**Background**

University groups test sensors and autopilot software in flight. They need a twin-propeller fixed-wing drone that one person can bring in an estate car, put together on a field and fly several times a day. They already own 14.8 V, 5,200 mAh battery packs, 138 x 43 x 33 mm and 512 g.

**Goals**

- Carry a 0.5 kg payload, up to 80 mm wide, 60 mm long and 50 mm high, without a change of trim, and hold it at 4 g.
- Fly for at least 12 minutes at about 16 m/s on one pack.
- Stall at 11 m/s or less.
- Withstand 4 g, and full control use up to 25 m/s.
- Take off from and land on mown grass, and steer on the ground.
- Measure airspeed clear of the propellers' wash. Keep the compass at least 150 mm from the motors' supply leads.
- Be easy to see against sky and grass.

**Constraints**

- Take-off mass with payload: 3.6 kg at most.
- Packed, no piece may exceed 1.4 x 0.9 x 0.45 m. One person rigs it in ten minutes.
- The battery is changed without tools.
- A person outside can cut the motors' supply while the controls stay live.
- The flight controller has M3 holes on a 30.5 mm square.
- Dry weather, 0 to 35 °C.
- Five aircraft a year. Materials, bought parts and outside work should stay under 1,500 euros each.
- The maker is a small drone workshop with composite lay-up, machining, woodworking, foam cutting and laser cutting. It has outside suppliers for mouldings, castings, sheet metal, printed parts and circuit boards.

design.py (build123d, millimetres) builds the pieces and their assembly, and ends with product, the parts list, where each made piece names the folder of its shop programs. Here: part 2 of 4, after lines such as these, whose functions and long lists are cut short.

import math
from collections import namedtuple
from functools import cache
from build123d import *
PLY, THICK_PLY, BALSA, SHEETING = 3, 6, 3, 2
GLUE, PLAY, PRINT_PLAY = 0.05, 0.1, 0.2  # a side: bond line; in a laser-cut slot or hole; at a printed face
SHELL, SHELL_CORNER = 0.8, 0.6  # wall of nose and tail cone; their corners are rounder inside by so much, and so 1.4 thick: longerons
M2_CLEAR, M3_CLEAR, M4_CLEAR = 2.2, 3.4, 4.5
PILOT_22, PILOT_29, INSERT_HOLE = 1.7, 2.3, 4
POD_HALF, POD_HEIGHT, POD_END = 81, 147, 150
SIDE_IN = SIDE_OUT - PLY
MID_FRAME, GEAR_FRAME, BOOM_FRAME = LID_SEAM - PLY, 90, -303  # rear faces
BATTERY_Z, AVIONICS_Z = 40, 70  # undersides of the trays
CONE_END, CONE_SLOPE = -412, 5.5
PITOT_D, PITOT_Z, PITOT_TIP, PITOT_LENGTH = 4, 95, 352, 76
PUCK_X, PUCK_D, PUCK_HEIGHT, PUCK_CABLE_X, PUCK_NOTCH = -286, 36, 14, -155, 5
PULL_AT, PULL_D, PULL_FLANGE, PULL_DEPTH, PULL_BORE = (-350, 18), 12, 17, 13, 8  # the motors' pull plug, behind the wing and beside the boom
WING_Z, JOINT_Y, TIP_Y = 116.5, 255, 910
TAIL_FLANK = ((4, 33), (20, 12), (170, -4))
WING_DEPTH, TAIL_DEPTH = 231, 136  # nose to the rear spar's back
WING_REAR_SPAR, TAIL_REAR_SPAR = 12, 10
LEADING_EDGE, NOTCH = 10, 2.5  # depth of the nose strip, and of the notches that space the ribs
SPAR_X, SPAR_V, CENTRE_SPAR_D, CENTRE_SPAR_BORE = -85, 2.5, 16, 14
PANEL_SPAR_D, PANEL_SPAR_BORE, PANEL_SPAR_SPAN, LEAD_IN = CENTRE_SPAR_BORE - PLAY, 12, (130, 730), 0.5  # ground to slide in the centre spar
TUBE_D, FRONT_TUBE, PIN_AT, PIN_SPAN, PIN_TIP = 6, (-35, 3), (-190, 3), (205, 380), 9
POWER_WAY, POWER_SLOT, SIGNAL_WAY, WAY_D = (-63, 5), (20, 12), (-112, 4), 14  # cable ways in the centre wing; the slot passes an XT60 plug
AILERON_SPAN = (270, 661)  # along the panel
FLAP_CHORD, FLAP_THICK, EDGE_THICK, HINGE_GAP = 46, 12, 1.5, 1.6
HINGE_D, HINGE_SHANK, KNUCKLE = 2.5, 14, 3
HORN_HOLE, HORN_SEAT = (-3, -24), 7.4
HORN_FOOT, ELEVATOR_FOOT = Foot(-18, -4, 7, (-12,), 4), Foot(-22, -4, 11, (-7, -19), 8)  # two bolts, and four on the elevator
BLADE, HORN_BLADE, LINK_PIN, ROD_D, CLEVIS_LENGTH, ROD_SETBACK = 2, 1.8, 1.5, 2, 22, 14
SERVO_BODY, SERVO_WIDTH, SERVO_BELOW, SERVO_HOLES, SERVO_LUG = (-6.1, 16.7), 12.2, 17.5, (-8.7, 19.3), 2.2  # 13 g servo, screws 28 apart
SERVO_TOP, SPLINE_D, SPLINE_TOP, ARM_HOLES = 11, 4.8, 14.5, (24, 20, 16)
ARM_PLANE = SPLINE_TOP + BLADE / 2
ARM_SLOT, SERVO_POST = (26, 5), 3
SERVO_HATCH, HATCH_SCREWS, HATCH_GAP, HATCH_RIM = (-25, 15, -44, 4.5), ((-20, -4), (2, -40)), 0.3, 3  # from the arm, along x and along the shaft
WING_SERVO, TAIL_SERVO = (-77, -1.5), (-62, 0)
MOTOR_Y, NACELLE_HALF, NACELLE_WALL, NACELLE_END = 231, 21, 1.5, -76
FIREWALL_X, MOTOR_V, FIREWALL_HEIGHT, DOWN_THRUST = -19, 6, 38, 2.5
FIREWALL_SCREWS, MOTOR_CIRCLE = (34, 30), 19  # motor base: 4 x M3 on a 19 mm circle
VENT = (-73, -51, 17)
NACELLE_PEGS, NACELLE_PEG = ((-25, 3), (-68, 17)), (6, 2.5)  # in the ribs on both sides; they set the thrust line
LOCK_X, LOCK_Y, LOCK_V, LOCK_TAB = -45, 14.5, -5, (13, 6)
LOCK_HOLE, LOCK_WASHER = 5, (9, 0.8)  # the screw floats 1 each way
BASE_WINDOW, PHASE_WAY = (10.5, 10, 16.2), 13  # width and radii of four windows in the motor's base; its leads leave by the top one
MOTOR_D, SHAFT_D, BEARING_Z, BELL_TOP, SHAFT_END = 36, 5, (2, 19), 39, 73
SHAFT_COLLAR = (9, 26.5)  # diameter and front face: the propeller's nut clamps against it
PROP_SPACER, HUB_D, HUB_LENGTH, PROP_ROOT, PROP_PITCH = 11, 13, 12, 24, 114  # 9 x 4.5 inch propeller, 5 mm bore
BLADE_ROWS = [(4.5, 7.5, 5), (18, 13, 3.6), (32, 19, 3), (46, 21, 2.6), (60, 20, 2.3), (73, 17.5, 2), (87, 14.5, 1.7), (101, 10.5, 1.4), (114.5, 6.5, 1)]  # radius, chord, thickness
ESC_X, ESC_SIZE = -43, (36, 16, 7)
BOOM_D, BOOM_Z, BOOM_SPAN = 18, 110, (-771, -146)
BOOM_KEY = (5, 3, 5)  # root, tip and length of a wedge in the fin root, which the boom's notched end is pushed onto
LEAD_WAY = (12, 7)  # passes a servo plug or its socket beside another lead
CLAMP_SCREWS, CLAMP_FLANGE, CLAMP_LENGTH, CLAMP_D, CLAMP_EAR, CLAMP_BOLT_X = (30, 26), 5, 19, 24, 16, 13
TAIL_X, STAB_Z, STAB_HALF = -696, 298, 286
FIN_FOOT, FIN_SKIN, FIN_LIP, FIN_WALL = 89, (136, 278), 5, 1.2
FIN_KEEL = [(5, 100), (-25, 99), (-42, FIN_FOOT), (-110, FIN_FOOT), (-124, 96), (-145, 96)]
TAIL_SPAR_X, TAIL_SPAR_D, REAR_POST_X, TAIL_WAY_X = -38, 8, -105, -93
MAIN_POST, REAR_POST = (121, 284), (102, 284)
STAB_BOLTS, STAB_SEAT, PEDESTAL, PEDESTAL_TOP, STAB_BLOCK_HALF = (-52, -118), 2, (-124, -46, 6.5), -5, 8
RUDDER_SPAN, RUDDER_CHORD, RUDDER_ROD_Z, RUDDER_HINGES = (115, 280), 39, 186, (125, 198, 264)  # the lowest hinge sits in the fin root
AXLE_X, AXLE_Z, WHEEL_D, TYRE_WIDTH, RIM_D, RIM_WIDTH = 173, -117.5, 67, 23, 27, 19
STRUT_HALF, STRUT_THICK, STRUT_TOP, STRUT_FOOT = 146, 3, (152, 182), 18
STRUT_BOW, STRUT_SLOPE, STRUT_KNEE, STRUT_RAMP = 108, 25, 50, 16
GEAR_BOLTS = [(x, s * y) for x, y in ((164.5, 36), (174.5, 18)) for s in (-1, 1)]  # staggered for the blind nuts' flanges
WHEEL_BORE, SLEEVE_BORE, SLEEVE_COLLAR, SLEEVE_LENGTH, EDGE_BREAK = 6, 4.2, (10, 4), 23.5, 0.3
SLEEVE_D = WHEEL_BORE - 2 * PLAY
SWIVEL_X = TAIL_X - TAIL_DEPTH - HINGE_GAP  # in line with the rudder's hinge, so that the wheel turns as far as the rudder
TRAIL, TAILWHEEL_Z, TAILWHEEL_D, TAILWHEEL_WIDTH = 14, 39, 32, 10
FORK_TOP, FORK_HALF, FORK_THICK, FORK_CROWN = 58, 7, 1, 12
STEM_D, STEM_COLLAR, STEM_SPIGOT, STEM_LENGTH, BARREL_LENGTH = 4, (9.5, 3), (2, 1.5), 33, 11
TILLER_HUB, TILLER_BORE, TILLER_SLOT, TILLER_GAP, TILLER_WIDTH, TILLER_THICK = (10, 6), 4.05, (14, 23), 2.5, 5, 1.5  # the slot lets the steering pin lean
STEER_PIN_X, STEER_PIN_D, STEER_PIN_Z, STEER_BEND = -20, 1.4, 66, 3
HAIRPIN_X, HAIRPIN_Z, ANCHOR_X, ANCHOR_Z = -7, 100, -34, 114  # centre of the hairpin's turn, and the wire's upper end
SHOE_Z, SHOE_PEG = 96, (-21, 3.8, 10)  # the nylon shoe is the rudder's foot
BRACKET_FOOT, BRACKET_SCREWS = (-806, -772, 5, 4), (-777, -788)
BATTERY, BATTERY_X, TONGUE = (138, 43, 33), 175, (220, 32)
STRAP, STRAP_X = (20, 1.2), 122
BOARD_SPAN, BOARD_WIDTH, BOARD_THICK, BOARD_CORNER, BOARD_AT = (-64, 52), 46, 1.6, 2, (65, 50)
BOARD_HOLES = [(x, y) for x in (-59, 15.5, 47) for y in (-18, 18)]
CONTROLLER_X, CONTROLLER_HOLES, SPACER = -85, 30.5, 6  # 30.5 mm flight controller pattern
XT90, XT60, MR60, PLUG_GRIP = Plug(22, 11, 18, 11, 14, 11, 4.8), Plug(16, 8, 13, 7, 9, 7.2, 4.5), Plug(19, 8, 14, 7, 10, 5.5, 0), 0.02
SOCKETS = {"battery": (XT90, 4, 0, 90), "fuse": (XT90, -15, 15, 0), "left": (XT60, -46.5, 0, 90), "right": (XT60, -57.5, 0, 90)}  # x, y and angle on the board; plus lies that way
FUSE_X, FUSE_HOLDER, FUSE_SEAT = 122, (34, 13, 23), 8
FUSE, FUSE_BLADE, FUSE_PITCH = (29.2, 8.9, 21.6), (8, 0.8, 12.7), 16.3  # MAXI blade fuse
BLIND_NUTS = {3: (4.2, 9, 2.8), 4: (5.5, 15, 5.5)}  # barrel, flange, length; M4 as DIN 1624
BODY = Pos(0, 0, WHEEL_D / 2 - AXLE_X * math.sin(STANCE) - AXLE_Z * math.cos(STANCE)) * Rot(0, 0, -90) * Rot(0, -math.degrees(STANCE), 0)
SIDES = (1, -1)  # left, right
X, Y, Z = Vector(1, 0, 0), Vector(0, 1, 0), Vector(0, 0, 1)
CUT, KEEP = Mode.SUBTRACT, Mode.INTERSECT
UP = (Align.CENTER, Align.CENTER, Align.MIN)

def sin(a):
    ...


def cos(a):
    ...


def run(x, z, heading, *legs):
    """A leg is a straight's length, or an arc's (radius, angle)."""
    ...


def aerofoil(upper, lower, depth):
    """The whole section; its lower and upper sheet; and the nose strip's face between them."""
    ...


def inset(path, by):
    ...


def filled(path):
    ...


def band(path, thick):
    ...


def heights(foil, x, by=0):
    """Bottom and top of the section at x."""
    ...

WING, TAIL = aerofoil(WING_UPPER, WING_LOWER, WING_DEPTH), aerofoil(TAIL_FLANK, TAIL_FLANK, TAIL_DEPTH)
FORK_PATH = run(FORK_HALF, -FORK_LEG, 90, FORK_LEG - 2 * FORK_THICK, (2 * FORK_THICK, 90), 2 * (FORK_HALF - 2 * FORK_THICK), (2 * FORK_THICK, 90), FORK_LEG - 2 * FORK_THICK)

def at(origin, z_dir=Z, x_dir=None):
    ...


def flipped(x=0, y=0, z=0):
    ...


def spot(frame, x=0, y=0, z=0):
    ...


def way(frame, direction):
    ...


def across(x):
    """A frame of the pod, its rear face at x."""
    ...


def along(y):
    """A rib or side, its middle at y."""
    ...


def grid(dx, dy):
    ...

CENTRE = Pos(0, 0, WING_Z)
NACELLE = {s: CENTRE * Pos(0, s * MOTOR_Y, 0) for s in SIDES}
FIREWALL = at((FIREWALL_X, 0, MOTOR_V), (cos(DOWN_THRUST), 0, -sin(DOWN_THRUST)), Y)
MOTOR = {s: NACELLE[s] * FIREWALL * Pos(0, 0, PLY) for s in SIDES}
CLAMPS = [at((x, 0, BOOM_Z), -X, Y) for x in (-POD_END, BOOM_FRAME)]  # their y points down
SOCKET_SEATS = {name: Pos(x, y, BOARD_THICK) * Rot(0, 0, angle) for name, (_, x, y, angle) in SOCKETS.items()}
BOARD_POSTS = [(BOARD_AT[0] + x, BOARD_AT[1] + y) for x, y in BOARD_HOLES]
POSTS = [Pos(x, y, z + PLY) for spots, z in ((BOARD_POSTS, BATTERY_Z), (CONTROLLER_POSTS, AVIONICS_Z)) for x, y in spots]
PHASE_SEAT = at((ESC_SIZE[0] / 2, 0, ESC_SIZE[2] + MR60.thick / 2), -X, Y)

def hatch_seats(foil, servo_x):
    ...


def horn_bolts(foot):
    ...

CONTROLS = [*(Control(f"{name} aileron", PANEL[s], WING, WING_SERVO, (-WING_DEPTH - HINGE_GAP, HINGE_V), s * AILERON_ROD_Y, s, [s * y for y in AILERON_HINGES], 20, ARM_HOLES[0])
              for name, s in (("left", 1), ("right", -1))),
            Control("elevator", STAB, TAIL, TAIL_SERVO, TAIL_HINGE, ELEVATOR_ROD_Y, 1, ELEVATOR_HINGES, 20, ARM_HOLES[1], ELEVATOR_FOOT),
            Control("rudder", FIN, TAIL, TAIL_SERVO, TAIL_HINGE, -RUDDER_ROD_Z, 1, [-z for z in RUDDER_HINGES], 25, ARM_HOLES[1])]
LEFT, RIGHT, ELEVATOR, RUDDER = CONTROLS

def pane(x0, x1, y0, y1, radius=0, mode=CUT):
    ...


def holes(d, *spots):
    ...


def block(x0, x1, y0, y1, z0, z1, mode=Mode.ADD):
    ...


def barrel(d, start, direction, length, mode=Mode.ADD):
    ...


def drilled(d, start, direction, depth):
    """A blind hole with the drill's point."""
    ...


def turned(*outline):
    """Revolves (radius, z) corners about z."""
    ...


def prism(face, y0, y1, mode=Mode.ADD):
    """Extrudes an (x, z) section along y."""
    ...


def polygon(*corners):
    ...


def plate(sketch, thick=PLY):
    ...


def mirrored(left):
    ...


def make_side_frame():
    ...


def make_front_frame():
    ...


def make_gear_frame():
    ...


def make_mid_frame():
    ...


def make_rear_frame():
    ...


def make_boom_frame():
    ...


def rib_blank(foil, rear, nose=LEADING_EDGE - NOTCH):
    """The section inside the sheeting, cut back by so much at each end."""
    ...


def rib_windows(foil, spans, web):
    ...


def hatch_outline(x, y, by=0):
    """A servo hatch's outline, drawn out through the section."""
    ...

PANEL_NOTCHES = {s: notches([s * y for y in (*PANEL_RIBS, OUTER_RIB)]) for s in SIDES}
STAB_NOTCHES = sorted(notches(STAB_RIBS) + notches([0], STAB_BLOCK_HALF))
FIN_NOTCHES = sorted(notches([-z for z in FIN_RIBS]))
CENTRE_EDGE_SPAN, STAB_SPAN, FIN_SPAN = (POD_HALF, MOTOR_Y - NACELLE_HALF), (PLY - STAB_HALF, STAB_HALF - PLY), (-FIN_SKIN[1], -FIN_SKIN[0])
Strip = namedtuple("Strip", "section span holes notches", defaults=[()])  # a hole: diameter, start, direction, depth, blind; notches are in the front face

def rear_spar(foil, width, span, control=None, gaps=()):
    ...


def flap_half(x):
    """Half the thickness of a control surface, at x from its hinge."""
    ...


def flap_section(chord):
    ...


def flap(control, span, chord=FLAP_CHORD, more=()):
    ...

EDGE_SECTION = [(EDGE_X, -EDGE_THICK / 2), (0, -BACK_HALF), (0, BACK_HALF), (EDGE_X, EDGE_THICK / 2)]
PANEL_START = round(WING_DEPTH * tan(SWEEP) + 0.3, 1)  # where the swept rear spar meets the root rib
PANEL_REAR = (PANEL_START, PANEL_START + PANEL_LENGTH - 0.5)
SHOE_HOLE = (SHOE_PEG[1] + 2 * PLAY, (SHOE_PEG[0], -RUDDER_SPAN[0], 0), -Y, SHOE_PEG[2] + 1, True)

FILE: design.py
STRIPS = {
    "centre_rear_spar": rear_spar(WING, WING_REAR_SPAR, (0, JOINT_Y - PLY - POD_HALF)),
    "left_rear_spar": rear_spar(WING, WING_REAR_SPAR, PANEL_REAR, LEFT, PANEL_NOTCHES[1]),
    "right_rear_spar": rear_spar(WING, WING_REAR_SPAR, (-PANEL_REAR[1], -PANEL_REAR[0]), RIGHT, PANEL_NOTCHES[-1]),
    "stabiliser_rear_spar": rear_spar(TAIL, TAIL_REAR_SPAR, STAB_SPAN, ELEVATOR, STAB_NOTCHES),
    "fin_rear_spar": rear_spar(TAIL, TAIL_REAR_SPAR, FIN_SPAN, RUDDER, FIN_NOTCHES),
    "centre_trailing_edge": Strip(EDGE_SECTION, (0, JOINT_Y - POD_HALF), []),
    "panel_trailing_edge": Strip(EDGE_SECTION, (0, AILERON_SPAN[0] - 2 - PANEL_START), []),
    "aileron": flap(LEFT, AILERON_SPAN),
    "elevator": flap(ELEVATOR, (-STAB_HALF, STAB_HALF)),
    "rudder": flap(RUDDER, (-RUDDER_SPAN[1], -RUDDER_SPAN[0]), RUDDER_CHORD, [SHOE_HOLE]),
}


def strip(name):
    section, span, bores, gaps = STRIPS[name]
    front = max(x for x, _ in section)
    with BuildPart() as part:
        prism(polygon(*section), *span)
        for y0, y1 in gaps:
            block(front - NOTCH, front, y0, y1, -20, 20, CUT)
        for d, start, direction, depth, blind in bores:
            if blind:
                drilled(d, start, direction, depth)
            else:
                barrel(d, start, direction, depth, CUT)
    return part.part


def make_centre_rear_spar():
    return strip("centre_rear_spar")


def make_left_rear_spar():
    return strip("left_rear_spar")


def make_right_rear_spar():
    return strip("right_rear_spar")


def make_stabiliser_rear_spar():
    return strip("stabiliser_rear_spar")


def make_fin_rear_spar():
    return strip("fin_rear_spar")


def make_centre_trailing_edge():
    return strip("centre_trailing_edge")


def make_panel_trailing_edge():
    return strip("panel_trailing_edge")


def make_aileron():
    return strip("aileron")


def make_elevator():
    return strip("elevator")


def make_rudder():
    return strip("rudder")


# ======== Servo hatches. Each servo is bolted to its hatch, and comes out with it after two screws.
def servo_hatch(foil, x, v):
    seat = -ARM_PLANE
    with BuildPart() as part:
        prism(band(foil.lower, SHEETING), -60, 20)
        add(hatch_outline(x, 0), mode=KEEP)
        for hole, body, side in zip(SERVO_HOLES, SERVO_BODY, SIDES):
            block(x - body + side * PRINT_PLAY, x - hole + side * 2.7, seat - SERVO_POST, seat, heights(foil, x - hole, SHEETING / 2)[0], v + 3.5)
            barrel(M2_CLEAR + PRINT_PLAY, (x - hole, seat, v), -Y, SERVO_POST, CUT)
        with BuildSketch(Plane.XY.offset(-30)):
            with Locations((x, 0)):
                SlotOverall(*ARM_SLOT)
        extrude(amount=30, mode=CUT)
        for point in hatch_seats(foil, x):
            barrel(4.8, point, -Z, SHEETING, CUT)
            barrel(2.4, point, Z, SHEETING + 1, CUT)
    return part.part


def servo_frame(foil, x):
    """Glued inside the skin, round the hatch's opening."""
    with BuildPart() as part:
        prism(band(inset(foil.lower, SHEETING + GLUE), 1.2), -60, 20)
        add(hatch_outline(x, 0, HATCH_RIM), mode=KEEP)
        block(x - 22.5, x + 12, -35, -8, -30, 0, CUT)
        block(x - 16, x + 12, -8, 2.9, -30, 0, CUT)
        for sx, sy, seat in hatch_seats(foil, x):
            barrel(5, (sx, sy, seat + SHEETING + 0.2), Z, 4.8)
            barrel(PILOT_22, (sx, sy, seat), Z, 8, CUT)
    return part.part


def make_left_servo_hatch():
    return servo_hatch(WING, *WING_SERVO)


def make_right_servo_hatch():
    return mirrored(make_left_servo_hatch())


def make_tail_servo_hatch():
    return servo_hatch(TAIL, *TAIL_SERVO)


def make_left_servo_frame():
    return servo_frame(WING, WING_SERVO[0])


def make_right_servo_frame():
    return mirrored(make_left_servo_frame())


def make_tail_servo_frame():
    return servo_frame(TAIL, TAIL_SERVO[0])


# ======== Linkages
def horn_pad(foot, side):
    """A wedge that lies on the surface's taper and gives the bolts a square seat."""
    x0, x1 = foot.rear, foot.front
    prism(polygon((x0, side * flap_half(x0)), (x1, side * flap_half(x1)), (x1, side * HORN_SEAT), (x0, side * HORN_SEAT)), -foot.half, foot.half)
    for x, y in horn_bolts(foot):
        barrel(M2_CLEAR + PRINT_PLAY, (x, y, -HORN_SEAT), Z, 2 * HORN_SEAT, CUT)


def make_horn(foot=HORN_FOOT):
    with BuildSketch() as blade:
        with Locations(HORN_HOLE):
            Circle(2.6)
        pane(foot.rear, foot.front, -HORN_SEAT, 1 - HORN_SEAT, mode=Mode.ADD)
        make_hull()
        holes(LINK_PIN + PLAY, HORN_HOLE)
    with BuildPart() as part:
        horn_pad(foot, -1)
        prism(blade.face(), -HORN_BLADE / 2, HORN_BLADE / 2)
    return part.part


def make_horn_plate(foot=HORN_FOOT):
    with BuildPart() as part:
        horn_pad(foot, 1)
    return part.part


def make_elevator_horn():
    return make_horn(ELEVATOR_FOOT)


def make_elevator_horn_plate():
    return make_horn_plate(ELEVATOR_FOOT)


def pushrod(control):
    with BuildPart() as part:
        barrel(ROD_D, (0, 0, 0), X, control.rod_length)
    return part.part


def make_aileron_rod():
    return pushrod(LEFT)


def make_tail_rod():
    return pushrod(ELEVATOR)


# ======== Nacelles
def make_nacelle():
    x0, x1, half = VENT
    floor, inner = MOTOR_V - FIREWALL_HEIGHT / 2, NACELLE_HALF - NACELLE_WALL
    low, high = heights(WING, NACELLE_END)
    front = [(p.X, p.Z) for p in (spot(FIREWALL, 0, s * FIREWALL_HEIGHT / 2) for s in SIDES)]
    side = [front[0], (x1 + 2, heights(WING, x1)[1]), (NACELLE_END, high), (NACELLE_END, low), (x1 - 4, floor), (front[1][0], floor)]
    with BuildPart() as peg:
        Cylinder(NACELLE_PEG[0] / 2, NACELLE_PEG[1], align=UP)
        chamfer(peg.edges().group_by(Axis.Z)[-1], LEAD_IN)
    with BuildPart() as part:
        prism(polygon(*side), -NACELLE_HALF, NACELLE_HALF)
        roof = side[1][1] - NACELLE_WALL
        prism(polygon((0, floor + NACELLE_WALL), (0, roof), (NACELLE_END + NACELLE_WALL, roof), (NACELLE_END + NACELLE_WALL, low + 2), (x1 - 12, floor + 2.5), (x1 - 12, floor + NACELLE_WALL)), -inner, inner, CUT)
        block(x0, x1, -half, half, MOTOR_V, 30, CUT)
        for x, y in grid(*FIREWALL_SCREWS):
            barrel(5.8, spot(FIREWALL, x, y), way(FIREWALL, -Z), 10)
            barrel(PILOT_22, spot(FIREWALL, x, y), way(FIREWALL, -Z), 10, CUT)
        for s in SIDES:  # the same nacelle serves both sides
            block(LOCK_X - 5, LOCK_X + 5, s * (LOCK_Y - 4), s * inner, floor, LOCK_V)
            barrel(LOCK_HOLE, (LOCK_X, s * LOCK_Y, floor), Z, LOCK_V - floor, CUT)
            block(LOCK_X - LOCK_TAB[0] / 2 - 0.8, LOCK_X + LOCK_TAB[0] / 2 + 0.8, s * inner, s * NACELLE_HALF, LOCK_V, LOCK_V + LOCK_TAB[1] + 0.8, CUT)
            with Locations(*[at((x, s * NACELLE_HALF, v), s * Y) for x, v in NACELLE_PEGS]):
                add(peg.part)
        with BuildSketch(Plane.XZ), Locations(POWER_WAY):
            SlotOverall(*POWER_SLOT)
        extrude(amount=NACELLE_HALF, both=True, mode=CUT)
    return part.part


MOTOR_BOLTS = [(MOTOR_CIRCLE / 2 * cos(a), MOTOR_CIRCLE / 2 * sin(a)) for a in (45, 135, 225, 315)]


def make_firewall():
    with BuildSketch() as wall:
        RectangleRounded(2 * NACELLE_HALF, FIREWALL_HEIGHT, 1)
        holes(9, (0, 0))
        holes(3.2, *MOTOR_BOLTS)
        holes(2.4, *grid(*FIREWALL_SCREWS))
        pane(-5.5, 5.5, PHASE_WAY - 2.5, FIREWALL_HEIGHT, 1.5)  # the phase leads are laid in from the edge, so their plug needn't pass
        for window in ((11, 18, -6, 6), (-18, -11, -6, 6), (-5.5, 5.5, -16, -11)):  # cooling air, from the windows of the motor's base
            pane(*window, 1.5)
    return plate(wall)


def make_lock_tab():
    width, height = LOCK_TAB
    reach = NACELLE_HALF - LOCK_Y + 2 * PLY
    with BuildPart() as part:
        block(-width / 2, width / 2, -4.5, reach, 0, height)
        chamfer(part.edges().group_by(Axis.Y)[0], 0.8)
        block(-width / 2 - 6, width / 2 + 6, reach, reach + 2.5, -3, height + 6)
        barrel(INSERT_HOLE, (0, 0, 0), Z, height, CUT)
    return part.part


def make_pin_tip():
    """Glued in the incidence pin's end, it finds the rib's hole from 2.5 away."""
    r, spigot = TUBE_D / 2 - PLAY, TUBE_D / 2 - 1 - PLAY
    with BuildPart() as part:
        turned((0, -6), (spigot - 0.4, -6), (spigot, -5.6), (spigot, 0), (r, 0), (r, 1), (0.6, PIN_TIP), (0, PIN_TIP))
    return part.part


def make_propeller_spacer():
    with BuildPart() as part:
        Cylinder(HUB_D / 2, PROP_SPACER, align=UP)
        chamfer(part.edges().filter_by(GeomType.CIRCLE), EDGE_BREAK)
        Hole((SHAFT_D + PLAY) / 2)
    return part.part


# ======== Tail fittings. Fin root and cap stand upright, with the fin's nose at x = 0.
def fin_slab(z0, z1, by=0, mode=Mode.ADD):
    extrude(Plane.XY.offset(z0) * filled(inset(TAIL.whole, by)), z1 - z0, dir=Z, mode=mode)


def fin_lip(z0, z1):
    """A spigot inside the sheeting, between leading edge and rear spar."""
    with BuildSketch(Plane.XY.offset(z0)) as lip:
        rib_blank(TAIL, TAIL_REAR_SPAR + PLAY, LEADING_EDGE + PLAY)
    extrude(lip.sketch, z1 - z0, dir=Z)


def fin_room(by, nose=0):
    with BuildSketch() as room:
        add(filled(inset(TAIL.whole, by)))
        pane(-TAIL_DEPTH - 1, TAIL_REAR_SPAR + 1.5 - TAIL_DEPTH, -20, 20)
        pane(-nose, 1, -20, 20)
    return room.sketch


def boom_key(play=0):
    """The wedge's plan, from its root along x."""
    root, tip, length = BOOM_KEY
    return polygon((0, -root / 2 - play), (length + play, -tip / 2 - play), (length + play, tip / 2 + play), (0, root / 2 + play))


def make_fin_root():
    top, socket = FIN_SKIN[0], BOOM_SPAN[0] - TAIL_X
    x0, x1, half, thick = BRACKET_FOOT
    with BuildPart() as part:
        fin_slab(FIN_FOOT, top)
        prism(polygon(*FIN_KEEL, (FIN_KEEL[-1][0], 80), (FIN_KEEL[0][0], 80)), -20, 20, CUT)
        fin_lip(top, top + FIN_LIP)
        collar = []
        for x, z, wide, high in ((13, BOOM_Z, 10.4, 10.5), (2, BOOM_Z + 2, 10.5, 13), (-32, BOOM_Z + 6, 10.6, 18.5)):
            with BuildSketch(Plane.YZ.offset(x), mode=Mode.PRIVATE) as ring:
                with Locations((0, z)):
                    Ellipse(wide, high)
            collar.append(ring.sketch)
        loft(collar, ruled=True)
        with BuildPart(mode=CUT):  # hollow
            extrude(Plane.XY.offset(FIN_FOOT) * fin_room(FIN_WALL), top - 2 - FIN_FOOT, dir=Z)
            extrude(Plane.XY.offset(top - 2) * fin_room(SHEETING + FIN_WALL, LEADING_EDGE + 1.5), FIN_LIP + 2, dir=Z)
            prism(polygon(*[(x, z + 1.5) for x, z in FIN_KEEL], (FIN_KEEL[-1][0], 80), (FIN_KEEL[0][0], 80)), -20, 20, CUT)
            barrel(BOOM_D + 2.8, (socket - FIN_WALL, 0, BOOM_Z), X, 90, CUT)
            block(socket - FIN_WALL, 5, -20, 20, BOOM_Z - 6, BOOM_Z + 6, CUT)
            block(x0 - TAIL_X - 1.5, x1 - TAIL_X + 1.5, -20, 20, FIN_FOOT, FIN_FOOT + thick + FIN_WALL, CUT)
            barrel(TAIL_SPAR_D + 3, (TAIL_SPAR_X, 0, BOOM_Z), Z, 26, CUT)
            block(TAIL_SPAR_X - 0.8, TAIL_SPAR_X + 0.8, -20, 20, BOOM_Z, top, CUT)  # ties the post's socket to both walls
            barrel(TUBE_D + 3, (REAR_POST_X, 0, FIN_FOOT), Z, 33, CUT)
            for x in BRACKET_SCREWS:
                barrel(5, (x - TAIL_X, 0, FIN_FOOT), Z, 11, CUT)
        barrel(BOOM_D + 2 * PRINT_PLAY, (socket, 0, BOOM_Z), X, 100, CUT)
        extrude(Pos(socket, 0, BOOM_Z) * boom_key(), BOOM_D / 2 + 0.6, both=True)
        barrel(TAIL_SPAR_D + 2 * PRINT_PLAY, (TAIL_SPAR_X, 0, MAIN_POST[0]), Z, 30, CUT)
        barrel(TUBE_D + 2 * PRINT_PLAY, (REAR_POST_X, 0, REAR_POST[0]), Z, 30, CUT)
        barrel(HINGE_D + 0.3, (-TAIL_DEPTH, 0, RUDDER_HINGES[0]), X, HINGE_SHANK, CUT)
        block(x0 - TAIL_X - 0.2, x1 - TAIL_X + 0.2, -half - 0.2, half + 0.2, FIN_FOOT, FIN_FOOT + thick, CUT)
        for x in BRACKET_SCREWS:
            barrel(PILOT_22, (x - TAIL_X, 0, FIN_FOOT), Z, 11, CUT)
        with BuildSketch(across(-48)), Locations((0, FIN_FOOT + 6)):  # the leads come in under the boom
            RectangleRounded(*LEAD_WAY, 2)
        extrude(amount=26, mode=CUT)
    return part.part


def make_fin_cap():
    low, seat, inside = FIN_SKIN[1], STAB_Z + PEDESTAL_TOP, fin_room(SHEETING + FIN_WALL, LEADING_EDGE + 1.5)
    x0, x1, half = PEDESTAL
    with BuildPart() as part:
        fin_slab(low, seat - 1)
        prism(Pos(0, STAB_Z) * filled(aerofoil(TAIL_FLANK, TAIL_FLANK, TAIL_DEPTH + 5).whole), -20, 20, CUT)
        fin_lip(low - FIN_LIP, low)
        block(x0, x1, -half, half, low, seat)
        for z, outline in ((low - FIN_LIP, inside), (low + FIN_WALL, fin_room(FIN_WALL))):
            with BuildSketch(Plane.XY.offset(z)) as room:
                add(outline)
                holes(TAIL_SPAR_D + 3, (TAIL_SPAR_X, 0))
                holes(TUBE_D + 3, (REAR_POST_X, 0))
            extrude(room.sketch, MAIN_POST[1] - z, dir=Z, mode=CUT)
        for x, d in ((TAIL_SPAR_X, TAIL_SPAR_D), (REAR_POST_X, TUBE_D)):
            barrel(d + 2 * PRINT_PLAY, (x, 0, low - FIN_LIP), Z, MAIN_POST[1] - low + FIN_LIP, CUT)
        for x in STAB_BOLTS:
            barrel(INSERT_HOLE, (x, 0, seat), -Z, seat - low, CUT)
        block(-98, -59, -4.5, 4.5, low, seat, CUT)  # way of the elevator's lead
    return part.part


def make_stabiliser_block():
    x0, x1, half = PEDESTAL
    with BuildSketch() as side:
        rib_blank(TAIL, TAIL_REAR_SPAR - NOTCH)
        holes(TAIL_SPAR_D + 2 * PRINT_PLAY, (TAIL_SPAR_X, 0))
        rib_windows(TAIL, [(-30, -13)], 2)
        pane(-112, -59, -3, 4.5, 2)
    with BuildPart() as part:
        prism(side.face(), -STAB_BLOCK_HALF, STAB_BLOCK_HALF)
        block(x0 - 0.2, x1 + 0.2, -half - 0.2, half + 0.2, -20, PEDESTAL_TOP, CUT)
        block(-98, -59, -4.5, 4.5, -20, 20, CUT)
        for x in STAB_BOLTS:
            with Locations((x, 0, 13)):
                CounterBoreHole(M3_CLEAR / 2, 3.1, 13 - STAB_SEAT, 25)
    return part.part


# ======== Undercarriage
def make_axle_sleeve():
    d, length = SLEEVE_COLLAR
    with BuildPart() as part:
        turned((0, 0), (d / 2, 0), (d / 2, length - EDGE_BREAK), (d / 2 - EDGE_BREAK, length), (SLEEVE_D / 2, length),
               (SLEEVE_D / 2, SLEEVE_LENGTH - EDGE_BREAK), (SLEEVE_D / 2 - EDGE_BREAK, SLEEVE_LENGTH), (0, SLEEVE_LENGTH))
        Hole(SLEEVE_BORE / 2)
    return part.part


def make_tailwheel_bracket():
    x0, x1, half, thick = BRACKET_FOOT
    low = FORK_TOP + STEM_COLLAR[1]
    with BuildPart() as part:
        block(x0, x1, -half, half, FIN_FOOT, FIN_FOOT + thick)
        prism(polygon((x0, FIN_FOOT), (SWIVEL_X + 10, low + 9), (SWIVEL_X, low + 9), (SWIVEL_X, low + 1), (SWIVEL_X + 13, low + 1), (x0 + 13, FIN_FOOT)), -3, 3)
        barrel(9, (SWIVEL_X, 0, low), Z, BARREL_LENGTH)
        barrel(STEM_D + PLAY, (SWIVEL_X, 0, low), Z, BARREL_LENGTH, CUT)
        for x in BRACKET_SCREWS:
            barrel(2.4, (x, 0, FIN_FOOT), Z, thick, CUT)
    return part.part


def make_tailwheel_stem():
    d, length = STEM_COLLAR
    r, spigot, drop = STEM_D / 2, STEM_SPIGOT[0] / 2, STEM_SPIGOT[1]
    with BuildPart() as part:
        turned((0, -drop), (spigot, -drop), (spigot, 0), (d / 2, 0), (d / 2, length), (r, length), (r, STEM_LENGTH - EDGE_BREAK), (r - EDGE_BREAK, STEM_LENGTH), (0, STEM_LENGTH))
    return part.part


def make_tailwheel_fork():
    axle = (-TRAIL, TAILWHEEL_Z - FORK_TOP)
    with BuildSketch(Plane.YZ) as side:
        pane(-FORK_CROWN / 2, FORK_CROWN / 2, -5, 0, mode=Mode.ADD)
        with BuildSketch(Plane.XY):
            pane(-FORK_CROWN / 2, FORK_CROWN / 2, -5, -4, mode=Mode.ADD)
            with Locations(axle):
                Circle(3.5)
            make_hull()
        holes(M2_CLEAR, axle)
    with BuildPart() as part:
        prism(band(FORK_PATH, FORK_THICK), -TRAIL - 5, FORK_CROWN)
        extrude(side.sketch, FORK_HALF + 1, both=True, mode=KEEP)
        barrel(STEM_SPIGOT[0] + 2 * PLAY, (0, 0, 0), -Z, FORK_THICK, CUT)
    return part.part


def make_tiller():
    d, height = TILLER_HUB
    near, far = TILLER_SLOT
    with BuildPart() as part:
        with BuildSketch() as plan:
            Circle(d / 2)
            with Locations((-far / 2, 0)):
                SlotCenterToCenter(far, TILLER_WIDTH)
            with Locations((-(near + far) / 2, 0)):
                SlotCenterToCenter(far - near, TILLER_GAP, mode=CUT)
        extrude(amount=TILLER_THICK)
        Cylinder(d / 2, height, align=UP)
        Hole(TILLER_BORE / 2)
        barrel(3, (0, 0, height / 2), Y, d / 2, CUT)  # M3 set screw
    return part.part


def make_steering_pin():
    upper, lower = HAIRPIN_Z + STEER_BEND, HAIRPIN_Z - STEER_BEND
    with BuildPart() as part:
        with BuildLine(Plane.XZ) as path:
            FilletPolyline((ANCHOR_X, ANCHOR_Z), (ANCHOR_X, upper), (HAIRPIN_X, upper), radius=STEER_BEND)
            ThreePointArc((HAIRPIN_X, upper), (HAIRPIN_X + STEER_BEND, HAIRPIN_Z), (HAIRPIN_X, lower))
            FilletPolyline((HAIRPIN_X, lower), (STEER_PIN_X, lower), (STEER_PIN_X, STEER_PIN_Z), radius=STEER_BEND)
        with BuildSketch(at((ANCHOR_X, 0, ANCHOR_Z))):
            Circle(STEER_PIN_D / 2)
        sweep(path=path.line)
    return part.part


def make_rudder_shoe():
    """It spreads the steering load over the rudder's foot. The pin's end is glued in the roof of its pocket, where the hairpin is free to twist."""
    (x, d, height), foot, section = SHOE_PEG, RUDDER_SPAN[0], polygon(*flap_section(RUDDER_CHORD))
    with BuildPart() as part:
        extrude(Pos(0, 0, SHOE_Z) * section, foot - SHOE_Z, dir=Z)
        barrel(d, (x, 0, foot), Z, height)
        chamfer(part.edges().group_by(Axis.Z)[-1], LEAD_IN)
        with BuildSketch(Plane.XY.offset(SHOE_Z)):
            add(section)
            offset(amount=-SHELL, kind=Kind.INTERSECTION)
            pane(-RUDDER_CHORD, ANCHOR_X - STEER_PIN_D, -FLAP_THICK, FLAP_THICK)
        extrude(amount=HAIRPIN_Z + 2 * STEER_BEND - SHOE_Z, dir=Z, mode=CUT)
        barrel(STEER_PIN_D + PLAY, (ANCHOR_X, 0, SHOE_Z), Z, foot - SHOE_Z, CUT)
    return part.part


# ======== Bought units
def tube(d, bore, length):
    with BuildPart() as part:
        Cylinder(d / 2, length, align=UP)
        Hole(bore / 2)
    return part.part


def make_centre_spar():
    with BuildPart() as part:
        add(tube(CENTRE_SPAR_D, CENTRE_SPAR_BORE, 2 * JOINT_Y))
        chamfer(part.edges().filter_by(GeomType.CIRCLE).group_by(SortBy.RADIUS)[0], LEAD_IN)
    return part.part


def make_panel_spar():
    with BuildPart() as part:
        add(tube(PANEL_SPAR_D, PANEL_SPAR_BORE, PANEL_SPAR_SPAN[1] - PANEL_SPAR_SPAN[0]))
        chamfer(part.edges().filter_by(GeomType.CIRCLE).group_by(SortBy.RADIUS)[-1], LEAD_IN)
    return part.part


def make_boom():
    length = BOOM_SPAN[1] - BOOM_SPAN[0]
    with BuildPart() as part:
        add(tube(BOOM_D, BOOM_D - 2, length))
        barrel(3.1, (-BOOM_D, 0, -POD_END - CLAMP_BOLT_X - BOOM_SPAN[0]), X, 2 * BOOM_D, CUT)
        extrude(at((0, 0, 0), X, Z) * boom_key(GLUE), BOOM_D, both=True, mode=CUT)  # in line with the cross bolt's hole
    return part.part


def make_strut():
    rise = STRUT_BOW * cos(STRUT_SLOPE) + STRUT_RAMP * sin(STRUT_SLOPE) + STRUT_KNEE * (1 - cos(STRUT_SLOPE))
    foot = AXLE_Z - STRUT_FOOT / 2 - 1
    leg = run(STRUT_HALF, foot, 90, -foot - rise, (STRUT_BOW, 90 - STRUT_SLOPE), STRUT_RAMP, (STRUT_KNEE, STRUT_SLOPE))
    arch = leg + [(-x, z, 360 - h) for x, z, h in leg[::-1]]
    with BuildSketch(Plane.YZ) as side:
        Polygon((STRUT_TOP[0], 1), (STRUT_TOP[0], -STRUT_THICK), (AXLE_X - STRUT_FOOT / 2, AXLE_Z), (AXLE_X + STRUT_FOOT / 2, AXLE_Z), (STRUT_TOP[1], 1), align=None)
        with Locations((AXLE_X, AXLE_Z)):
            Circle(STRUT_FOOT / 2)
        holes(4.1, (AXLE_X, AXLE_Z))
    with BuildPart() as part:
        prism(band(arch, STRUT_THICK), STRUT_TOP[0] - 1, STRUT_TOP[1] + 1)
        extrude(side.sketch, STRUT_HALF + 1, both=True, mode=KEEP)
        for x, y in GEAR_BOLTS:
            barrel(M4_CLEAR, (-y, x, 0), -Z, STRUT_THICK, CUT)
    return part.part


def tyre(d, width, rim, grooves=()):
    with BuildPart() as part:
        with BuildSketch(Plane.XZ) as section:
            pane(rim / 2, d / 2, -width / 2, width / 2, mode=Mode.ADD)
            fillet(section.vertices().group_by(Axis.X)[-1], 0.42 * width)
            fillet(section.vertices().group_by(Axis.X)[0], 0.12 * width)
            for r, z in grooves:
                holes(1.2, (r, z), (r, -z))
        revolve(axis=Axis.Z)
    return part.part


def make_main_tyre():
    return tyre(WHEEL_D, TYRE_WIDTH, RIM_D, ((33.4, 3), (32.5, 6), (30.5, 8.8)))


def make_main_hub():
    bore, half = WHEEL_BORE / 2, RIM_WIDTH / 2
    with BuildPart() as part:
        side = [(bore, half), (5, half), (5, half - 2), (11, half - 2), (11.5, half), (RIM_D / 2, half)]
        turned(*side, *[(r, -z) for r, z in side[::-1]])
        with PolarLocations(8.2, 9):
            Hole(1.8)
    return part.part


def make_tail_tyre():
    return tyre(TAILWHEEL_D, TAILWHEEL_WIDTH, 15)


def make_tail_hub():
    with BuildPart() as part:
        side = [(1.05, FORK_HALF - FORK_THICK - 0.2), (2.5, FORK_HALF - FORK_THICK - 0.2), (2.5, 3), (6, 3), (6.5, 4), (7.5, 4)]
        turned(*side, *[(r, -z) for r, z in side[::-1]])
    return part.part


def make_motor_base():
    seat = 5.495  # 685 bearings, pressed in
    with BuildPart() as part:
        turned((seat, 0), (16, 0), (16, 4), (MOTOR_D / 2, 4), (MOTOR_D / 2, 7), (7, 7), (7, 24), (seat, 24), (seat, BEARING_Z[1]), (4.8, BEARING_Z[1]), (4.8, 7), (seat, 7))
        for x, y in MOTOR_BOLTS:
            barrel(3, (x, y, 0), Z, 7, CUT)
        width, near, far = BASE_WINDOW
        with PolarLocations((near + far) / 2, 4):
            Box(far - near, width, 7, align=UP, mode=CUT)
    return part.part

def make_motor_stator():
    with BuildPart() as part:
        with BuildSketch(Plane.XY.offset(9)):
            with PolarLocations(11, 12):
                Rectangle(7, 4)
            Circle(14, mode=KEEP)
            Circle(9)
            Circle(7, mode=CUT)
        extrude(amount=14)
    return part.part


def make_motor_magnet_ring():
    with BuildPart() as part:
        with BuildSketch(Plane.XY.offset(7.8)):
            Circle(MOTOR_D / 2)
            Circle(16.4, mode=CUT)
            with PolarLocations(15.5, 14):
                Rectangle(2.2, 5)
        extrude(amount=16.2)
    return part.part


def make_motor_bell():
    with BuildPart() as part:
        turned((15.5, 24), (MOTOR_D / 2, 24), (MOTOR_D / 2, 26), (17, 27.5), (15.5, 27.5))
        turned((SHAFT_D / 2, SHAFT_COLLAR[1]), (6, SHAFT_COLLAR[1]), (6, BELL_TOP), (SHAFT_D / 2, BELL_TOP))
        for k in range(9):
            with BuildSketch(Plane.XZ.rotated((0, 0, 40 * k))):
                Polygon((5, 30), (16, 24.6), (16.6, 27.5), (13, 32.5), (5, 36), align=None)
            extrude(amount=1, both=True)
    return part.part


def make_motor_shaft():
    r, clip, (d, face) = SHAFT_D / 2, BEARING_Z[0], SHAFT_COLLAR
    with BuildPart() as part:
        turned((0, 0.3), (r, 0.3), (r, clip - 0.85), (2, clip - 0.85), (2, clip - 0.1), (r, clip - 0.1), (r, 24), (3.4, 24), (3.4, 24.5), (d / 2, 24.5), (d / 2, face), (r, face),
               (r, SHAFT_END - 0.5), (r - 0.5, SHAFT_END), (0, SHAFT_END))
    return part.part


def propeller(hand):
    """hand 1 turns right-handed about its thrust."""
    with BuildPart() as blade:
        for r, chord, thick in BLADE_ROWS:
            angle = math.degrees(math.atan(PROP_PITCH / (2 * math.pi * math.hypot(r, PROP_ROOT))))
            with BuildSketch(Plane(origin=(0, r, HUB_LENGTH - 4), x_dir=(-hand * cos(angle), 0, sin(angle)), z_dir=Y)):
                Ellipse(chord / 2, thick / 2)
        loft()
    with BuildPart() as part:
        Cylinder(HUB_D / 2, HUB_LENGTH, align=UP)
        with PolarLocations(0, 3):
            add(blade.part)
        Hole(SHAFT_D / 2 + 0.02)
    return part.part


def make_servo_case():
    (x0, x1), half = SERVO_BODY, SERVO_WIDTH / 2
    with BuildPart() as part:
        block(x0, x1, -half, half, -SERVO_BELOW, 7)
        block(SERVO_HOLES[0] - 2.2, SERVO_HOLES[1] + 2.2, -half, half, 0, SERVO_LUG)
        barrel(11.8, (0, 0, 7), Z, SERVO_TOP - 7)
        barrel(6, (7, 0, 7), Z, SERVO_TOP - 7)
        barrel(SPLINE_D + GLUE, (0, 0, 2), Z, SERVO_TOP, CUT)
        for x in SERVO_HOLES:
            barrel(M2_CLEAR, (x, 0, 0), Z, SERVO_LUG, CUT)
    return part.part


def make_servo_output():
    with BuildPart() as part:
        barrel(SPLINE_D, (0, 0, 2), Z, SPLINE_TOP - 2)
        barrel(2, (0, 0, SPLINE_TOP), -Z, 6, CUT)
        block(2, 3, -3, 3, SERVO_TOP + 0.3, SPLINE_TOP, CUT)
    return part.part


def make_servo_arm():
    with BuildPart() as part:
        with BuildSketch(Plane.XY.offset(SPLINE_TOP)):
            Circle(3.6)
            with Locations((ARM_HOLES[0], 0)):
                Circle(2.4)
            make_hull()
            holes(LINK_PIN + GLUE, *[(x, 0) for x in ARM_HOLES])
            holes(M2_CLEAR, (0, 0))
        extrude(amount=BLADE)
        with BuildSketch(Plane.XY.offset(SPLINE_TOP)):
            Circle(3.6)
            Circle(SPLINE_D / 2, mode=CUT)
            pane(2, 3, -1.5, 1.5, mode=Mode.ADD)
        extrude(amount=-3)
    return part.part


def make_clevis():
    with BuildPart() as part:
        with BuildSketch():
            with Locations((5, 0)):
                SlotCenterToCenter(10, 4.6)
        extrude(amount=2.5, both=True)
        barrel(4.4, (10, 0, 0), X, CLEVIS_LENGTH - 10)
        block(-3, 9.5, -3, 3, -BLADE / 2 - PLAY, BLADE / 2 + PLAY, CUT)
        Hole(LINK_PIN / 2)
        barrel(ROD_D, (11, 0, 0), X, CLEVIS_LENGTH, CUT)
    return part.part


def make_hinge_fork():
    with BuildPart() as part:
        barrel(HINGE_D, (0, 0, 0), X, HINGE_SHANK)
        barrel(KNUCKLE, (0, -1.8, 0), Y, 3.6)
        block(-2, 1.6, -0.7, 0.7, -2, 2, CUT)
        barrel(1, (0, -1, 0), Y, 2)
    return part.part


def make_hinge_eye():
    with BuildPart() as part:
        barrel(HINGE_D, (-HINGE_GAP, 0, 0), -X, HINGE_SHANK - 1)
        barrel(KNUCKLE, (0, -0.65, 0), Y, 1.3)
        block(-2, 0, -0.65, 0.65, -1, 1)
        barrel(1.05, (0, -1, 0), Y, 2, CUT)
    return part.part


def rounded_box(length, width, height, radius):
    with BuildPart() as part:
        Box(length, width, height, align=UP)
        fillet(part.edges().filter_by(Axis.X), radius)
    return part.part


def make_strap():
    half, low, high = BATTERY[1] / 2, -PLY, BATTERY[2]
    width, thick = STRAP
    with BuildPart() as part:
        with BuildSketch(Plane.YZ):
            pane(-half - thick, half + thick, low - thick, high + thick, thick, Mode.ADD)
            pane(-half, half, low, high)
        extrude(amount=width / 2, both=True)
    return part.part


def pins(name):
    """Plus and minus of a socket, on the board."""
    return [spot(SOCKET_SEATS[name], s * SOCKETS[name][0].pitch / 2) for s in SIDES]


def make_power_board():
    with BuildSketch() as board:
        pane(*BOARD_SPAN, -BOARD_WIDTH / 2, BOARD_WIDTH / 2, BOARD_CORNER, Mode.ADD)
        holes(3.2, *BOARD_HOLES)
        for name, (kind, *_) in SOCKETS.items():
            holes(kind.hole, *[(p.X, p.Y) for p in pins(name)])
    return plate(board, BOARD_THICK)


def make_flight_controller():
    with BuildPart() as part:
        with BuildSketch():
            RectangleRounded(54, 38, 3)
            holes(3.2, *grid(CONTROLLER_HOLES, CONTROLLER_HOLES))
        extrude(amount=BOARD_THICK)
        block(-6, 6, -6, 6, 0, 3.2)  # processor
        block(-26.5, -19, -15, 15, 0, 10)  # servo headers
        block(20, 26.5, -15, 15, 0, 6)  # sockets for supply and sensors
        block(-10, 10, -18.5, -13, 0, 6)  # serial sockets
        block(-10, 10, 13, 18.5, 0, 6)
    return part.part


def make_radio():
    with BuildPart() as part:
        add(rounded_box(50, 24, 10, 2))
        barrel(7, (-25, 0, 5), -X, 45)  # antenna
    return part.part


def make_airspeed_sensor():
    with BuildPart() as part:
        block(-11, 11, -10, 10, 0, 2)
        block(-2, 8, -6, 6, 2, 9)
        block(-11, -6, -5, 5, 2, 6)
        for s in SIDES:
            barrel(2.4, (8, s * 3, 6), X, 5)
    return part.part


def make_puck():
    with BuildPart() as part:
        Cylinder(PUCK_D / 2, PUCK_HEIGHT, align=UP)
        fillet(part.edges().group_by(Axis.Z)[-1], 7)
        fillet(part.edges().group_by(Axis.Z)[0], 2)
    return part.part


def make_pull_socket():
    """Its flange is glued under the tail cone's roof, so that a pull can't tear it out."""
    r, flange, seat = PULL_D / 2, PULL_FLANGE / 2, -SHELL - GLUE
    with BuildPart() as part:
        turned((0, -PULL_DEPTH), (r, -PULL_DEPTH), (r, seat - 1.5), (flange, seat - 1.5), (flange, seat), (r, seat), (r, 1), (0, 1))
        barrel(PULL_BORE, (0, 0, 1), -Z, 9, CUT)
    return part.part


def make_pull_plug():
    r = PULL_BORE / 2 + PLUG_GRIP
    with BuildPart() as part:
        turned((0, -7), (r - LEAD_IN, -7), (r, LEAD_IN - 7), (r, 1), (7, 1), (7, 3), (4.5, 6), (4.5, 12), (7, 15), (7, 18), (0, 18))
    return part.part


def make_pitot():
    r = PITOT_D / 2
    with BuildPart() as part:
        turned((0.6, 0), (1.2, 0), (r, -3), (r, 21 - PITOT_LENGTH), (3.5, 21 - PITOT_LENGTH), (3.5, 6 - PITOT_LENGTH), (0.6, 6 - PITOT_LENGTH))
        for s in SIDES:
            barrel(2.2, (0, s * 2, 6 - PITOT_LENGTH), -Z, 6)
    return part.part


def make_fuse_holder():
    length, width, height = FUSE_HOLDER
    with BuildPart() as part:
        Box(length, width, height, align=UP)
        block(-length / 2 - 2, length / 2 + 2, -width / 2 - 2, width / 2 + 2, THICK_PLY, THICK_PLY + 2)
        Box(FUSE[0] + 0.6, FUSE[1] + 0.6, FUSE_SEAT, align=UP, mode=CUT)
        with Locations(*[(s * FUSE_PITCH / 2, 0, FUSE_SEAT) for s in SIDES]):
            Box(FUSE_BLADE[0], FUSE_BLADE[1] - 2 * PLUG_GRIP, FUSE_BLADE[2] + 1, align=UP, mode=CUT)
    return part.part


def make_fuse():
    with BuildPart() as part:
        with Locations((0, 0, FUSE_SEAT - FUSE[2])):
            Box(*FUSE, align=UP)
        fillet(part.edges().filter_by(Axis.Y).group_by(Axis.Z)[0], 2)
        with Locations(*[(s * FUSE_PITCH / 2, 0, FUSE_SEAT) for s in SIDES]):
            Box(*FUSE_BLADE, align=UP)
    return part.part


def keyed(kind, by, z0, z1, mode=Mode.ADD):
    """A connector's section, so much inside its outline; two cut corners are its key."""
    with BuildSketch(Plane.XY.offset(z0)) as section:
        Rectangle(kind.width - 2 * by, kind.thick - 2 * by)
        chamfer(section.vertices().group_by(Axis.X)[0], kind.thick / 4 - 0.6 * by)
    extrude(section.sketch, z1 - z0, dir=Z, mode=mode)


def socket(kind):
    with BuildPart() as part:
        keyed(kind, 0, 0, kind.socket)
        keyed(kind, 1, kind.socket - kind.depth, kind.socket, CUT)
        for s in SIDES if kind.hole else ():
            barrel(kind.hole - 0.3, (s * kind.pitch / 2, 0, 0), -Z, BOARD_THICK + 1.5)
    return part.part


def plug(kind):
    with BuildPart() as part:
        keyed(kind, 1 - PLUG_GRIP, kind.socket - kind.depth, kind.socket)
        chamfer(part.edges().group_by(Axis.Z)[0], LEAD_IN)
        keyed(kind, 0, kind.socket, kind.socket + kind.grip)
    return part.part


def make_speed_controller():
    with BuildPart() as part:
        add(rounded_box(*ESC_SIZE, 1.5))
        add(PHASE_SEAT * socket(MR60))
    return part.part


def make_lock_screw():
    d, thick = LOCK_WASHER
    with BuildPart() as part:
        add(Pos(0, 0, thick) * screw(3, 16, 5.6, 2.4))
        Cylinder(d / 2, thick, align=UP)
    return part.part


def blind_nut(size):
    d, flange, length = BLIND_NUTS[size]
    with BuildPart() as part:
        turned((size / 2, 0.8), (size / 2, -length), (d / 2 - GLUE, -length), (d / 2 - GLUE, 0), (flange / 2, 0), (flange / 2, 0.8))
    return part.part


# ======== Standard parts
@cache
def screw(d, length, head, height, socket=False, pointed=False):
    r, tip = d / 2, (0.8 * d, 0.1 * d) if pointed else (0.12 * d, 0.38 * d)
    crown = (0.9 * height, 0.45 * head) if socket else (0.4 * height, 0.28 * head)
    with BuildPart() as part:
        turned((0, -length), (tip[1], -length), (r, tip[0] - length), (r, 0), (head / 2, 0), (head / 2, crown[0]), (crown[1], height), (0, height))
        with BuildSketch(Plane.XY.offset(height)):
            RegularPolygon(0.4 * d, 6)
        extrude(amount=-0.55 * height, mode=CUT)
    return part.part


@cache
def nut(d, flats, height, collar=0):
    with BuildPart() as part:
        with BuildSketch():
            RegularPolygon(flats / 2, 6, major_radius=False)
        extrude(amount=height)
        if collar:
            barrel(0.92 * flats, (0, 0, height), Z, collar)
        Hole(d / 2)
    return part.part


@cache
def pin(d, length):
    with BuildPart() as part:
        Cylinder(d / 2, length, align=UP)
        chamfer(part.edges().filter_by(GeomType.CIRCLE), min(0.1 * d, 0.2))
    return part.part


def make_set_screw():
    with BuildPart() as part:
        turned((0, 0), (0, -3), (1, -3), (1.5, -2.5), (1.5, 0))
        with BuildSketch():
            RegularPolygon(0.85, 6)
        extrude(amount=-1.5, mode=CUT)
    return part.part


def make_insert():
    with BuildPart() as part:
        turned((1.5, 0), (1.5, -5.7), (2, -5.7), (2, 0))
    return part.part


def make_shaft_clip():
    with BuildPart() as part:
        add(tube(9, 4, 0.7))
        block(0, 5, -1.7, 1.7, 0, 0.7, CUT)
    return part.part


def copies(piece, *places):
    return [BODY * place * piece for place in places]


# ======== Words for the product's description
def n(piece, *numbers):
    return [f"{piece}-{k}" for k in numbers]


def nth(piece, k, each):
    """The k-th set of copies, counted from 1."""
    return n(piece, *range((k - 1) * each + 1, k * each + 1))


def world(point):
    return [round(v, 4) for v in spot(BODY, *point)]


def heading(direction, frame=Location()):
    return [round(v, 7) for v in way(BODY * frame, Vector(direction).normalized())]


def put(names, direction=None, travel=0, frame=Location()):
    step = {"put": [names] if isinstance(names, str) else names}
    return {**step, "from": heading(direction, frame), "travel": travel} if direction is not None else step


def moves(name, *legs):
    return {"put": [name], "path": [[round(v, 4) for v in way(BODY, leg)] for leg in legs]}


def group(name, *steps):
    return {"group": name, "steps": list(steps)}


def joined(how, one, *others):
    return [[one, other, how] for other in others]


def hinge(name, on, point, axis, frame=Location(), **more):
    return {"name": name, "type": "hinge", "on": on, "moves": name, "at": world(point), "axis": heading(axis, frame), **more}


def made(material, finish, *names, **more):
    return {name: {"folder": name.lower().replace(" ", "_"), "material": material, "finish": finish, **more} for name in names}


def bought(name, material, finish, grams, **more):
    return {"bought": name, "material": material, "finish": finish, "grams": grams, **more}


def thread(d, pitch, start, end, male=False):
    return {"male": male, "d": d, "pitch": pitch, "from": list(start), "to": list(end)}


def tangents(points):
    legs = [(Vector(b) - Vector(a)).normalized() for a, b in zip(points, points[1:])]
    return [legs[0], *((a + b).normalized() for a, b in zip(legs, legs[1:])), legs[-1]]


def lead(d, finish, *points):
    """A cable along a smooth line through points of the airframe."""
    return {"d": d, "finish": finish, "through": [["airframe", world(a), heading(b)] for a, b in zip(points, tangents(points))]}


def servo_lead(*points):
    """Three cores in a bundle: ground, 5 V and signal."""
    frames, side = [], X + Y + Z
    for point, ahead in zip(points, tangents(points)):
        side = (side - ahead * side.dot(ahead)).normalized()
        frames.append(at(point, ahead, side))
    return [lead(1.2, f"{colour} plastic", *[spot(f, 0.7 * cos(a), 0.7 * sin(a)) for f in frames]) for colour, a in (("black", 0), ("red", 120), ("yellow", 240))]


def side_of(s, *points):
    return [(x, s * y, z) for x, y, z in points]


def spiral(start, turns):
    """From under the tail cone's end, round the boom, to under the fin's nose."""
    x0, x1, radius, steps = CONE_END - 22 - start, TAIL_X + 56 - start, BOOM_D / 2 + 2.2, 6 * turns
    return [(x0 + (x1 - x0) * k / steps, -radius * sin(60 * k), BOOM_Z - radius * cos(60 * k)) for k in range(steps + 1)]


def bay_skin(k, skin):
    """A bottom skin with its servo frame."""
    return group(f"{skin} with frame", put(skin), put(SERVO_FRAMES[k], Z, 10, CONTROLS[k - 1].frame))


def linkage_steps(k, c):
    """Servo on its hatch; horn on its surface; rod between its clevises."""
    servo = group(f"{c.name} servo with arm", put([f"Servo case-{k}", f"Servo output-{k}"]), put(f"Servo arm-{k}", Z, 10, c.servo), put(f"Arm screw-{k}", Z, 12, c.servo))
    hatch = group(f"{c.name} hatch", put(SERVO_HATCHES[k]), servo, put(f"@{c.name} servo with arm", Z, 35, c.frame), put(nth("Servo bolt", k, 2), Z, 25, c.servo),
                  put(nth("Servo nut", k, 2), -Z, 25, c.servo))
    surface = group(f"{c.name} with horn", put(SURFACES[k]), put(HORNS[k][0], -Z, 10, c.frame), put(HORNS[k][1], Z, 10, c.frame), put(n("Horn bolt", *BOLT_NUMBERS[k]), -Z, 40, c.frame),
                    put(n("Horn nut", *BOLT_NUMBERS[k]), Z, 10, c.frame), *([put("Rudder shoe-1", -Z, 25), put("Steering pin-1", -Z, 20)] if c is RUDDER else []))
    rod = group(f"{c.name} pushrod", put(RODS[k]), *[put(name, -X, 15, place) for piece in ("Clevis nut", "Clevis") for name, place in zip(nth(piece, k, 2), c.clevises)])
    return [hatch, put(f"@{c.name} hatch", -Z, 25, c.frame), put(nth("Hatch screw", k, 2), -Z, 12, c.frame),
            *[put([f"Hinge fork-{h}", f"Hinge eye-{h}"], -X, 20, c.frame) for h in HINGE_NUMBERS[k]], surface, put(f"@{c.name} with horn", -X, 25, c.frame),
            rod, put(f"@{c.name} pushrod", -Z, 15, c.frame), put(nth("Clevis pin", k, 2), -Y, 8, c.frame)]


def skin_steps(bottom, top, frame, k=None):
    return [*([bay_skin(k, bottom)] if k else []), put(f"@{bottom} with frame" if k else bottom, -Z, 30, frame), put(top, Z, 40, frame)]


def centre_ribs(k):
    return [*nth("Light rib", k, 2), f"Centre rib-{k}"]


def centre_steps(k, s, side):
    motor, nacelle = MOTOR[s], f"{side} nacelle"
    rear_bearing, front_bearing = ([f"Motor bearing outer ring-{b}", f"Motor bearing inner ring-{b}"] for b in (2 * k - 1, 2 * k))
    return [*[put(rib, s * Y, 200) for rib in centre_ribs(k)], put(f"Centre rear spar-{k}", -X, 20), put(f"Centre leading edge-{k}", X, 15),
            *skin_steps(f"{side} centre bottom skin-1", f"{side} centre top skin-1", CENTRE),
            group(f"{side} motor", put(f"Motor base-{k}"), put(f"Motor stator-{k}", Z, 20, motor), put(front_bearing, Z, 10, motor),
                  group(f"{side} rotor", put(f"Motor bell-{k}"), put(f"Motor magnet ring-{k}", -Z, 20, motor), put(f"Motor shaft-{k}", -Z, 55, motor)),
                  # The rotor is pressed in while a tube through the base's empty rear seat backs the front bearing's inner ring.
                  put(f"@{side} rotor", Z, 30, motor),
                  # A flat sleeve presses both rings of the rear bearing at once, with the base screwed to a fixture and the shaft's nose on a stop.
                  put(rear_bearing, -Z, 10, motor), {"put": [f"Shaft clip-{k}"], "path": [[0.7 * v for v in heading(-X, motor)], [8 * v for v in heading(-Z, motor)]]},
                  put(f"Firewall-{k}", -Z, 10, motor), put(nth("Motor washer", k, 4), -Z, 10, motor), put(nth("Motor screw", k, 4), -Z, 15, motor)),
            group(nacelle, put(f"Nacelle-{k}"), put(f"Speed controller-{k}", X, 50), put(f"@{side} motor", Z, 15, motor), put(nth("Firewall screw", k, 4), Z, 40, motor),
                  moves(f"Phase plug-{k}", -X * 22.5, Z * 40)),
            put(f"@{nacelle}", s * Y, 60), put(f"Joint rib-{k}", s * Y, 15), put(f"Wing plug-{2 * k - 1}", s * Y, 15), put(f"Centre trailing edge-{k}", -X, 20)]


def panel_steps(k, s, side):
    bottom = f"{side} panel bottom skin-1"
    return [group(f"{side} panel", put(f"Panel spar-{k}"), put(f"Root rib-{k}", -s * Y, 140),
                  group(f"{side} lock", put(f"Lock tab-{k}"), put(f"Insert-{k}", Z, 15)), put(f"@{side} lock", s * Y, 25), put(f"Wing plug-{2 * k}", s * Y, 15),
                  *[put(f"Panel rib {rib}-{k}", s * Y, 370) for rib in "ABCD"], put(f"Incidence pin-{k}", -s * Y, 180), put(f"Pin tip-{k}", -s * Y, 10),
                  put(f"{side} rear spar-1", -X, 20), put(f"{side} leading edge-1", X, 15), bay_skin(k, bottom), put(f"@{bottom} with frame", -Z, 40), put(f"Outer rib-{k}", Z, 45),
                  put(f"{side} panel top skin-1", Z, 45), put(f"Wing tip-{k}", s * Y, 10), put(f"Panel trailing edge-{k}", -X, 20),
                  *linkage_steps(k, CONTROLS[k - 1])),
            put(f"@{side} panel", s * Y, 135), put(f"Lock screw-{k}", -Z, 25)]


def wheel_steps(k, s):
    return [group(f"wheel {k}", put(f"Axle sleeve-{k}"), put([f"Main hub-{k}", f"Main tyre-{k}"], s * Y, 25), put(f"Axle washer-{2 * k - 1}", s * Y, 10), put(f"Axle bolt-{k}", s * Y, 45)),
            put(f"@wheel {k}", s * Y, 20), put(f"Axle washer-{2 * k}", -s * Y, 15), put(f"Axle nut-{k}", -s * Y, 15)]


WINGS = ((1, 1, "Left"), (2, -1, "Right"))
SURFACES = {1: "Aileron-1", 2: "Aileron-2", 3: "Elevator-1", 4: "Rudder-1"}
REAR_SPARS = {1: "Left rear spar-1", 2: "Right rear spar-1", 3: "Stabiliser rear spar-1", 4: "Fin rear spar-1"}
SERVO_HATCHES = {1: "Left servo hatch-1", 2: "Right servo hatch-1", 3: "Tail servo hatch-1", 4: "Tail servo hatch-2"}
SERVO_FRAMES = {k: name.replace("hatch", "frame") for k, name in SERVO_HATCHES.items()}
BAY_SKINS = {1: "Left panel bottom skin-1", 2: "Right panel bottom skin-1", 3: "Stabiliser bottom skin-1", 4: "Fin right skin-1"}
RODS = {1: "Aileron rod-1", 2: "Aileron rod-2", 3: "Tail rod-1", 4: "Tail rod-2"}
HORNS = {1: ("Horn-1", "Horn plate-1"), 2: ("Horn-2", "Horn plate-2"), 3: ("Elevator horn-1", "Elevator horn plate-1"), 4: ("Horn-3", "Horn plate-3")}
HINGE_NUMBERS, BOLT_NUMBERS = ({k: [1 + sum(counts[:k - 1]) + i for i in range(count)] for k, count in enumerate(counts, 1)}
                               for counts in ([len(c.hinges) for c in CONTROLS], [len(horn_bolts(c.foot)) for c in CONTROLS]))
BOARD_NUMBERS = {"Battery tray": range(1, len(BOARD_POSTS) + 1), "Avionics tray": range(len(BOARD_POSTS) + 1, len(POSTS) + 1)}
POWER_PLUGS = {"battery": "Battery {}-1", "fuse": "Fuse {}-1", "left": "Controller {}-1", "right": "Controller {}-2"}
NUMBERED = list(enumerate(CONTROLS, 1))
ORANGE, CARBON = "#f5500f paint", "#1c1c1e plastic"
# At full throttle on a charged pack, 16.8 V, each motor turns 13,200 rpm and takes 29 A for 0.29 N m and 17 N of thrust; at 14.8 V, 11,800 rpm and 23 A.
OUTRUNNER = "brushless outrunner motor 2814, 900 rpm/V, 14.8 V 40 A"
SERVO = "metal-gear micro servo 5 V 0.2 N m, 0.10 s/60 deg"
CLEVIS = "nylon clevis M2 with 1.5 mm snap pin"
SERVO_TORQUE, SERVO_SPEED = 0.2, 600

if __name__ == "__main__":
    NUTS_UNDER = [place * flipped(z=-PLY) for place in POSTS]
    HORN_BOLTS = [c.horn * Pos(x, y, 0) for c in CONTROLS for x, y in horn_bolts(c.foot)]
    SERVO_BOLTS = [c.servo * Pos(x, 0, 0) for c in CONTROLS for x in SERVO_HOLES]
    HINGES = [c.hinge * Pos(0, y, 0) for c in CONTROLS for y in c.hinges]
    CLEVISES = [place for c in CONTROLS for place in c.clevises]
    MOTORS = list(MOTOR.values())
    PROP_SEAT = BELL_TOP + PROP_SPACER
    LOCKS = [NACELLE[s] * Pos(LOCK_X, s * LOCK_Y, 0) for s in SIDES]
    BATTERY_BED, AVIONICS_BED = BATTERY_Z + PLY, AVIONICS_Z + PLY
    CLAMP_BOLTS = [(CLAMPS[0], CLAMP_EAR, 5), (CLAMPS[1], CLAMP_EAR, 5), (CLAMPS[0], 0, CLAMP_D / 2)]
    assembly = Compound(children=[
        *copies(make_side_frame(), *[along(s * (SIDE_IN + PLY / 2)) for s in SIDES]),  # Side frame
        BODY * across(POD_END) * make_front_frame(),  # Front frame-1
        BODY * across(GEAR_FRAME) * make_gear_frame(),  # Gear frame-1
        BODY * across(MID_FRAME) * make_mid_frame(),  # Mid frame-1
        BODY * across(-POD_END) * make_rear_frame(),  # Rear frame-1
        BODY * across(BOOM_FRAME) * make_boom_frame(),  # Boom frame-1
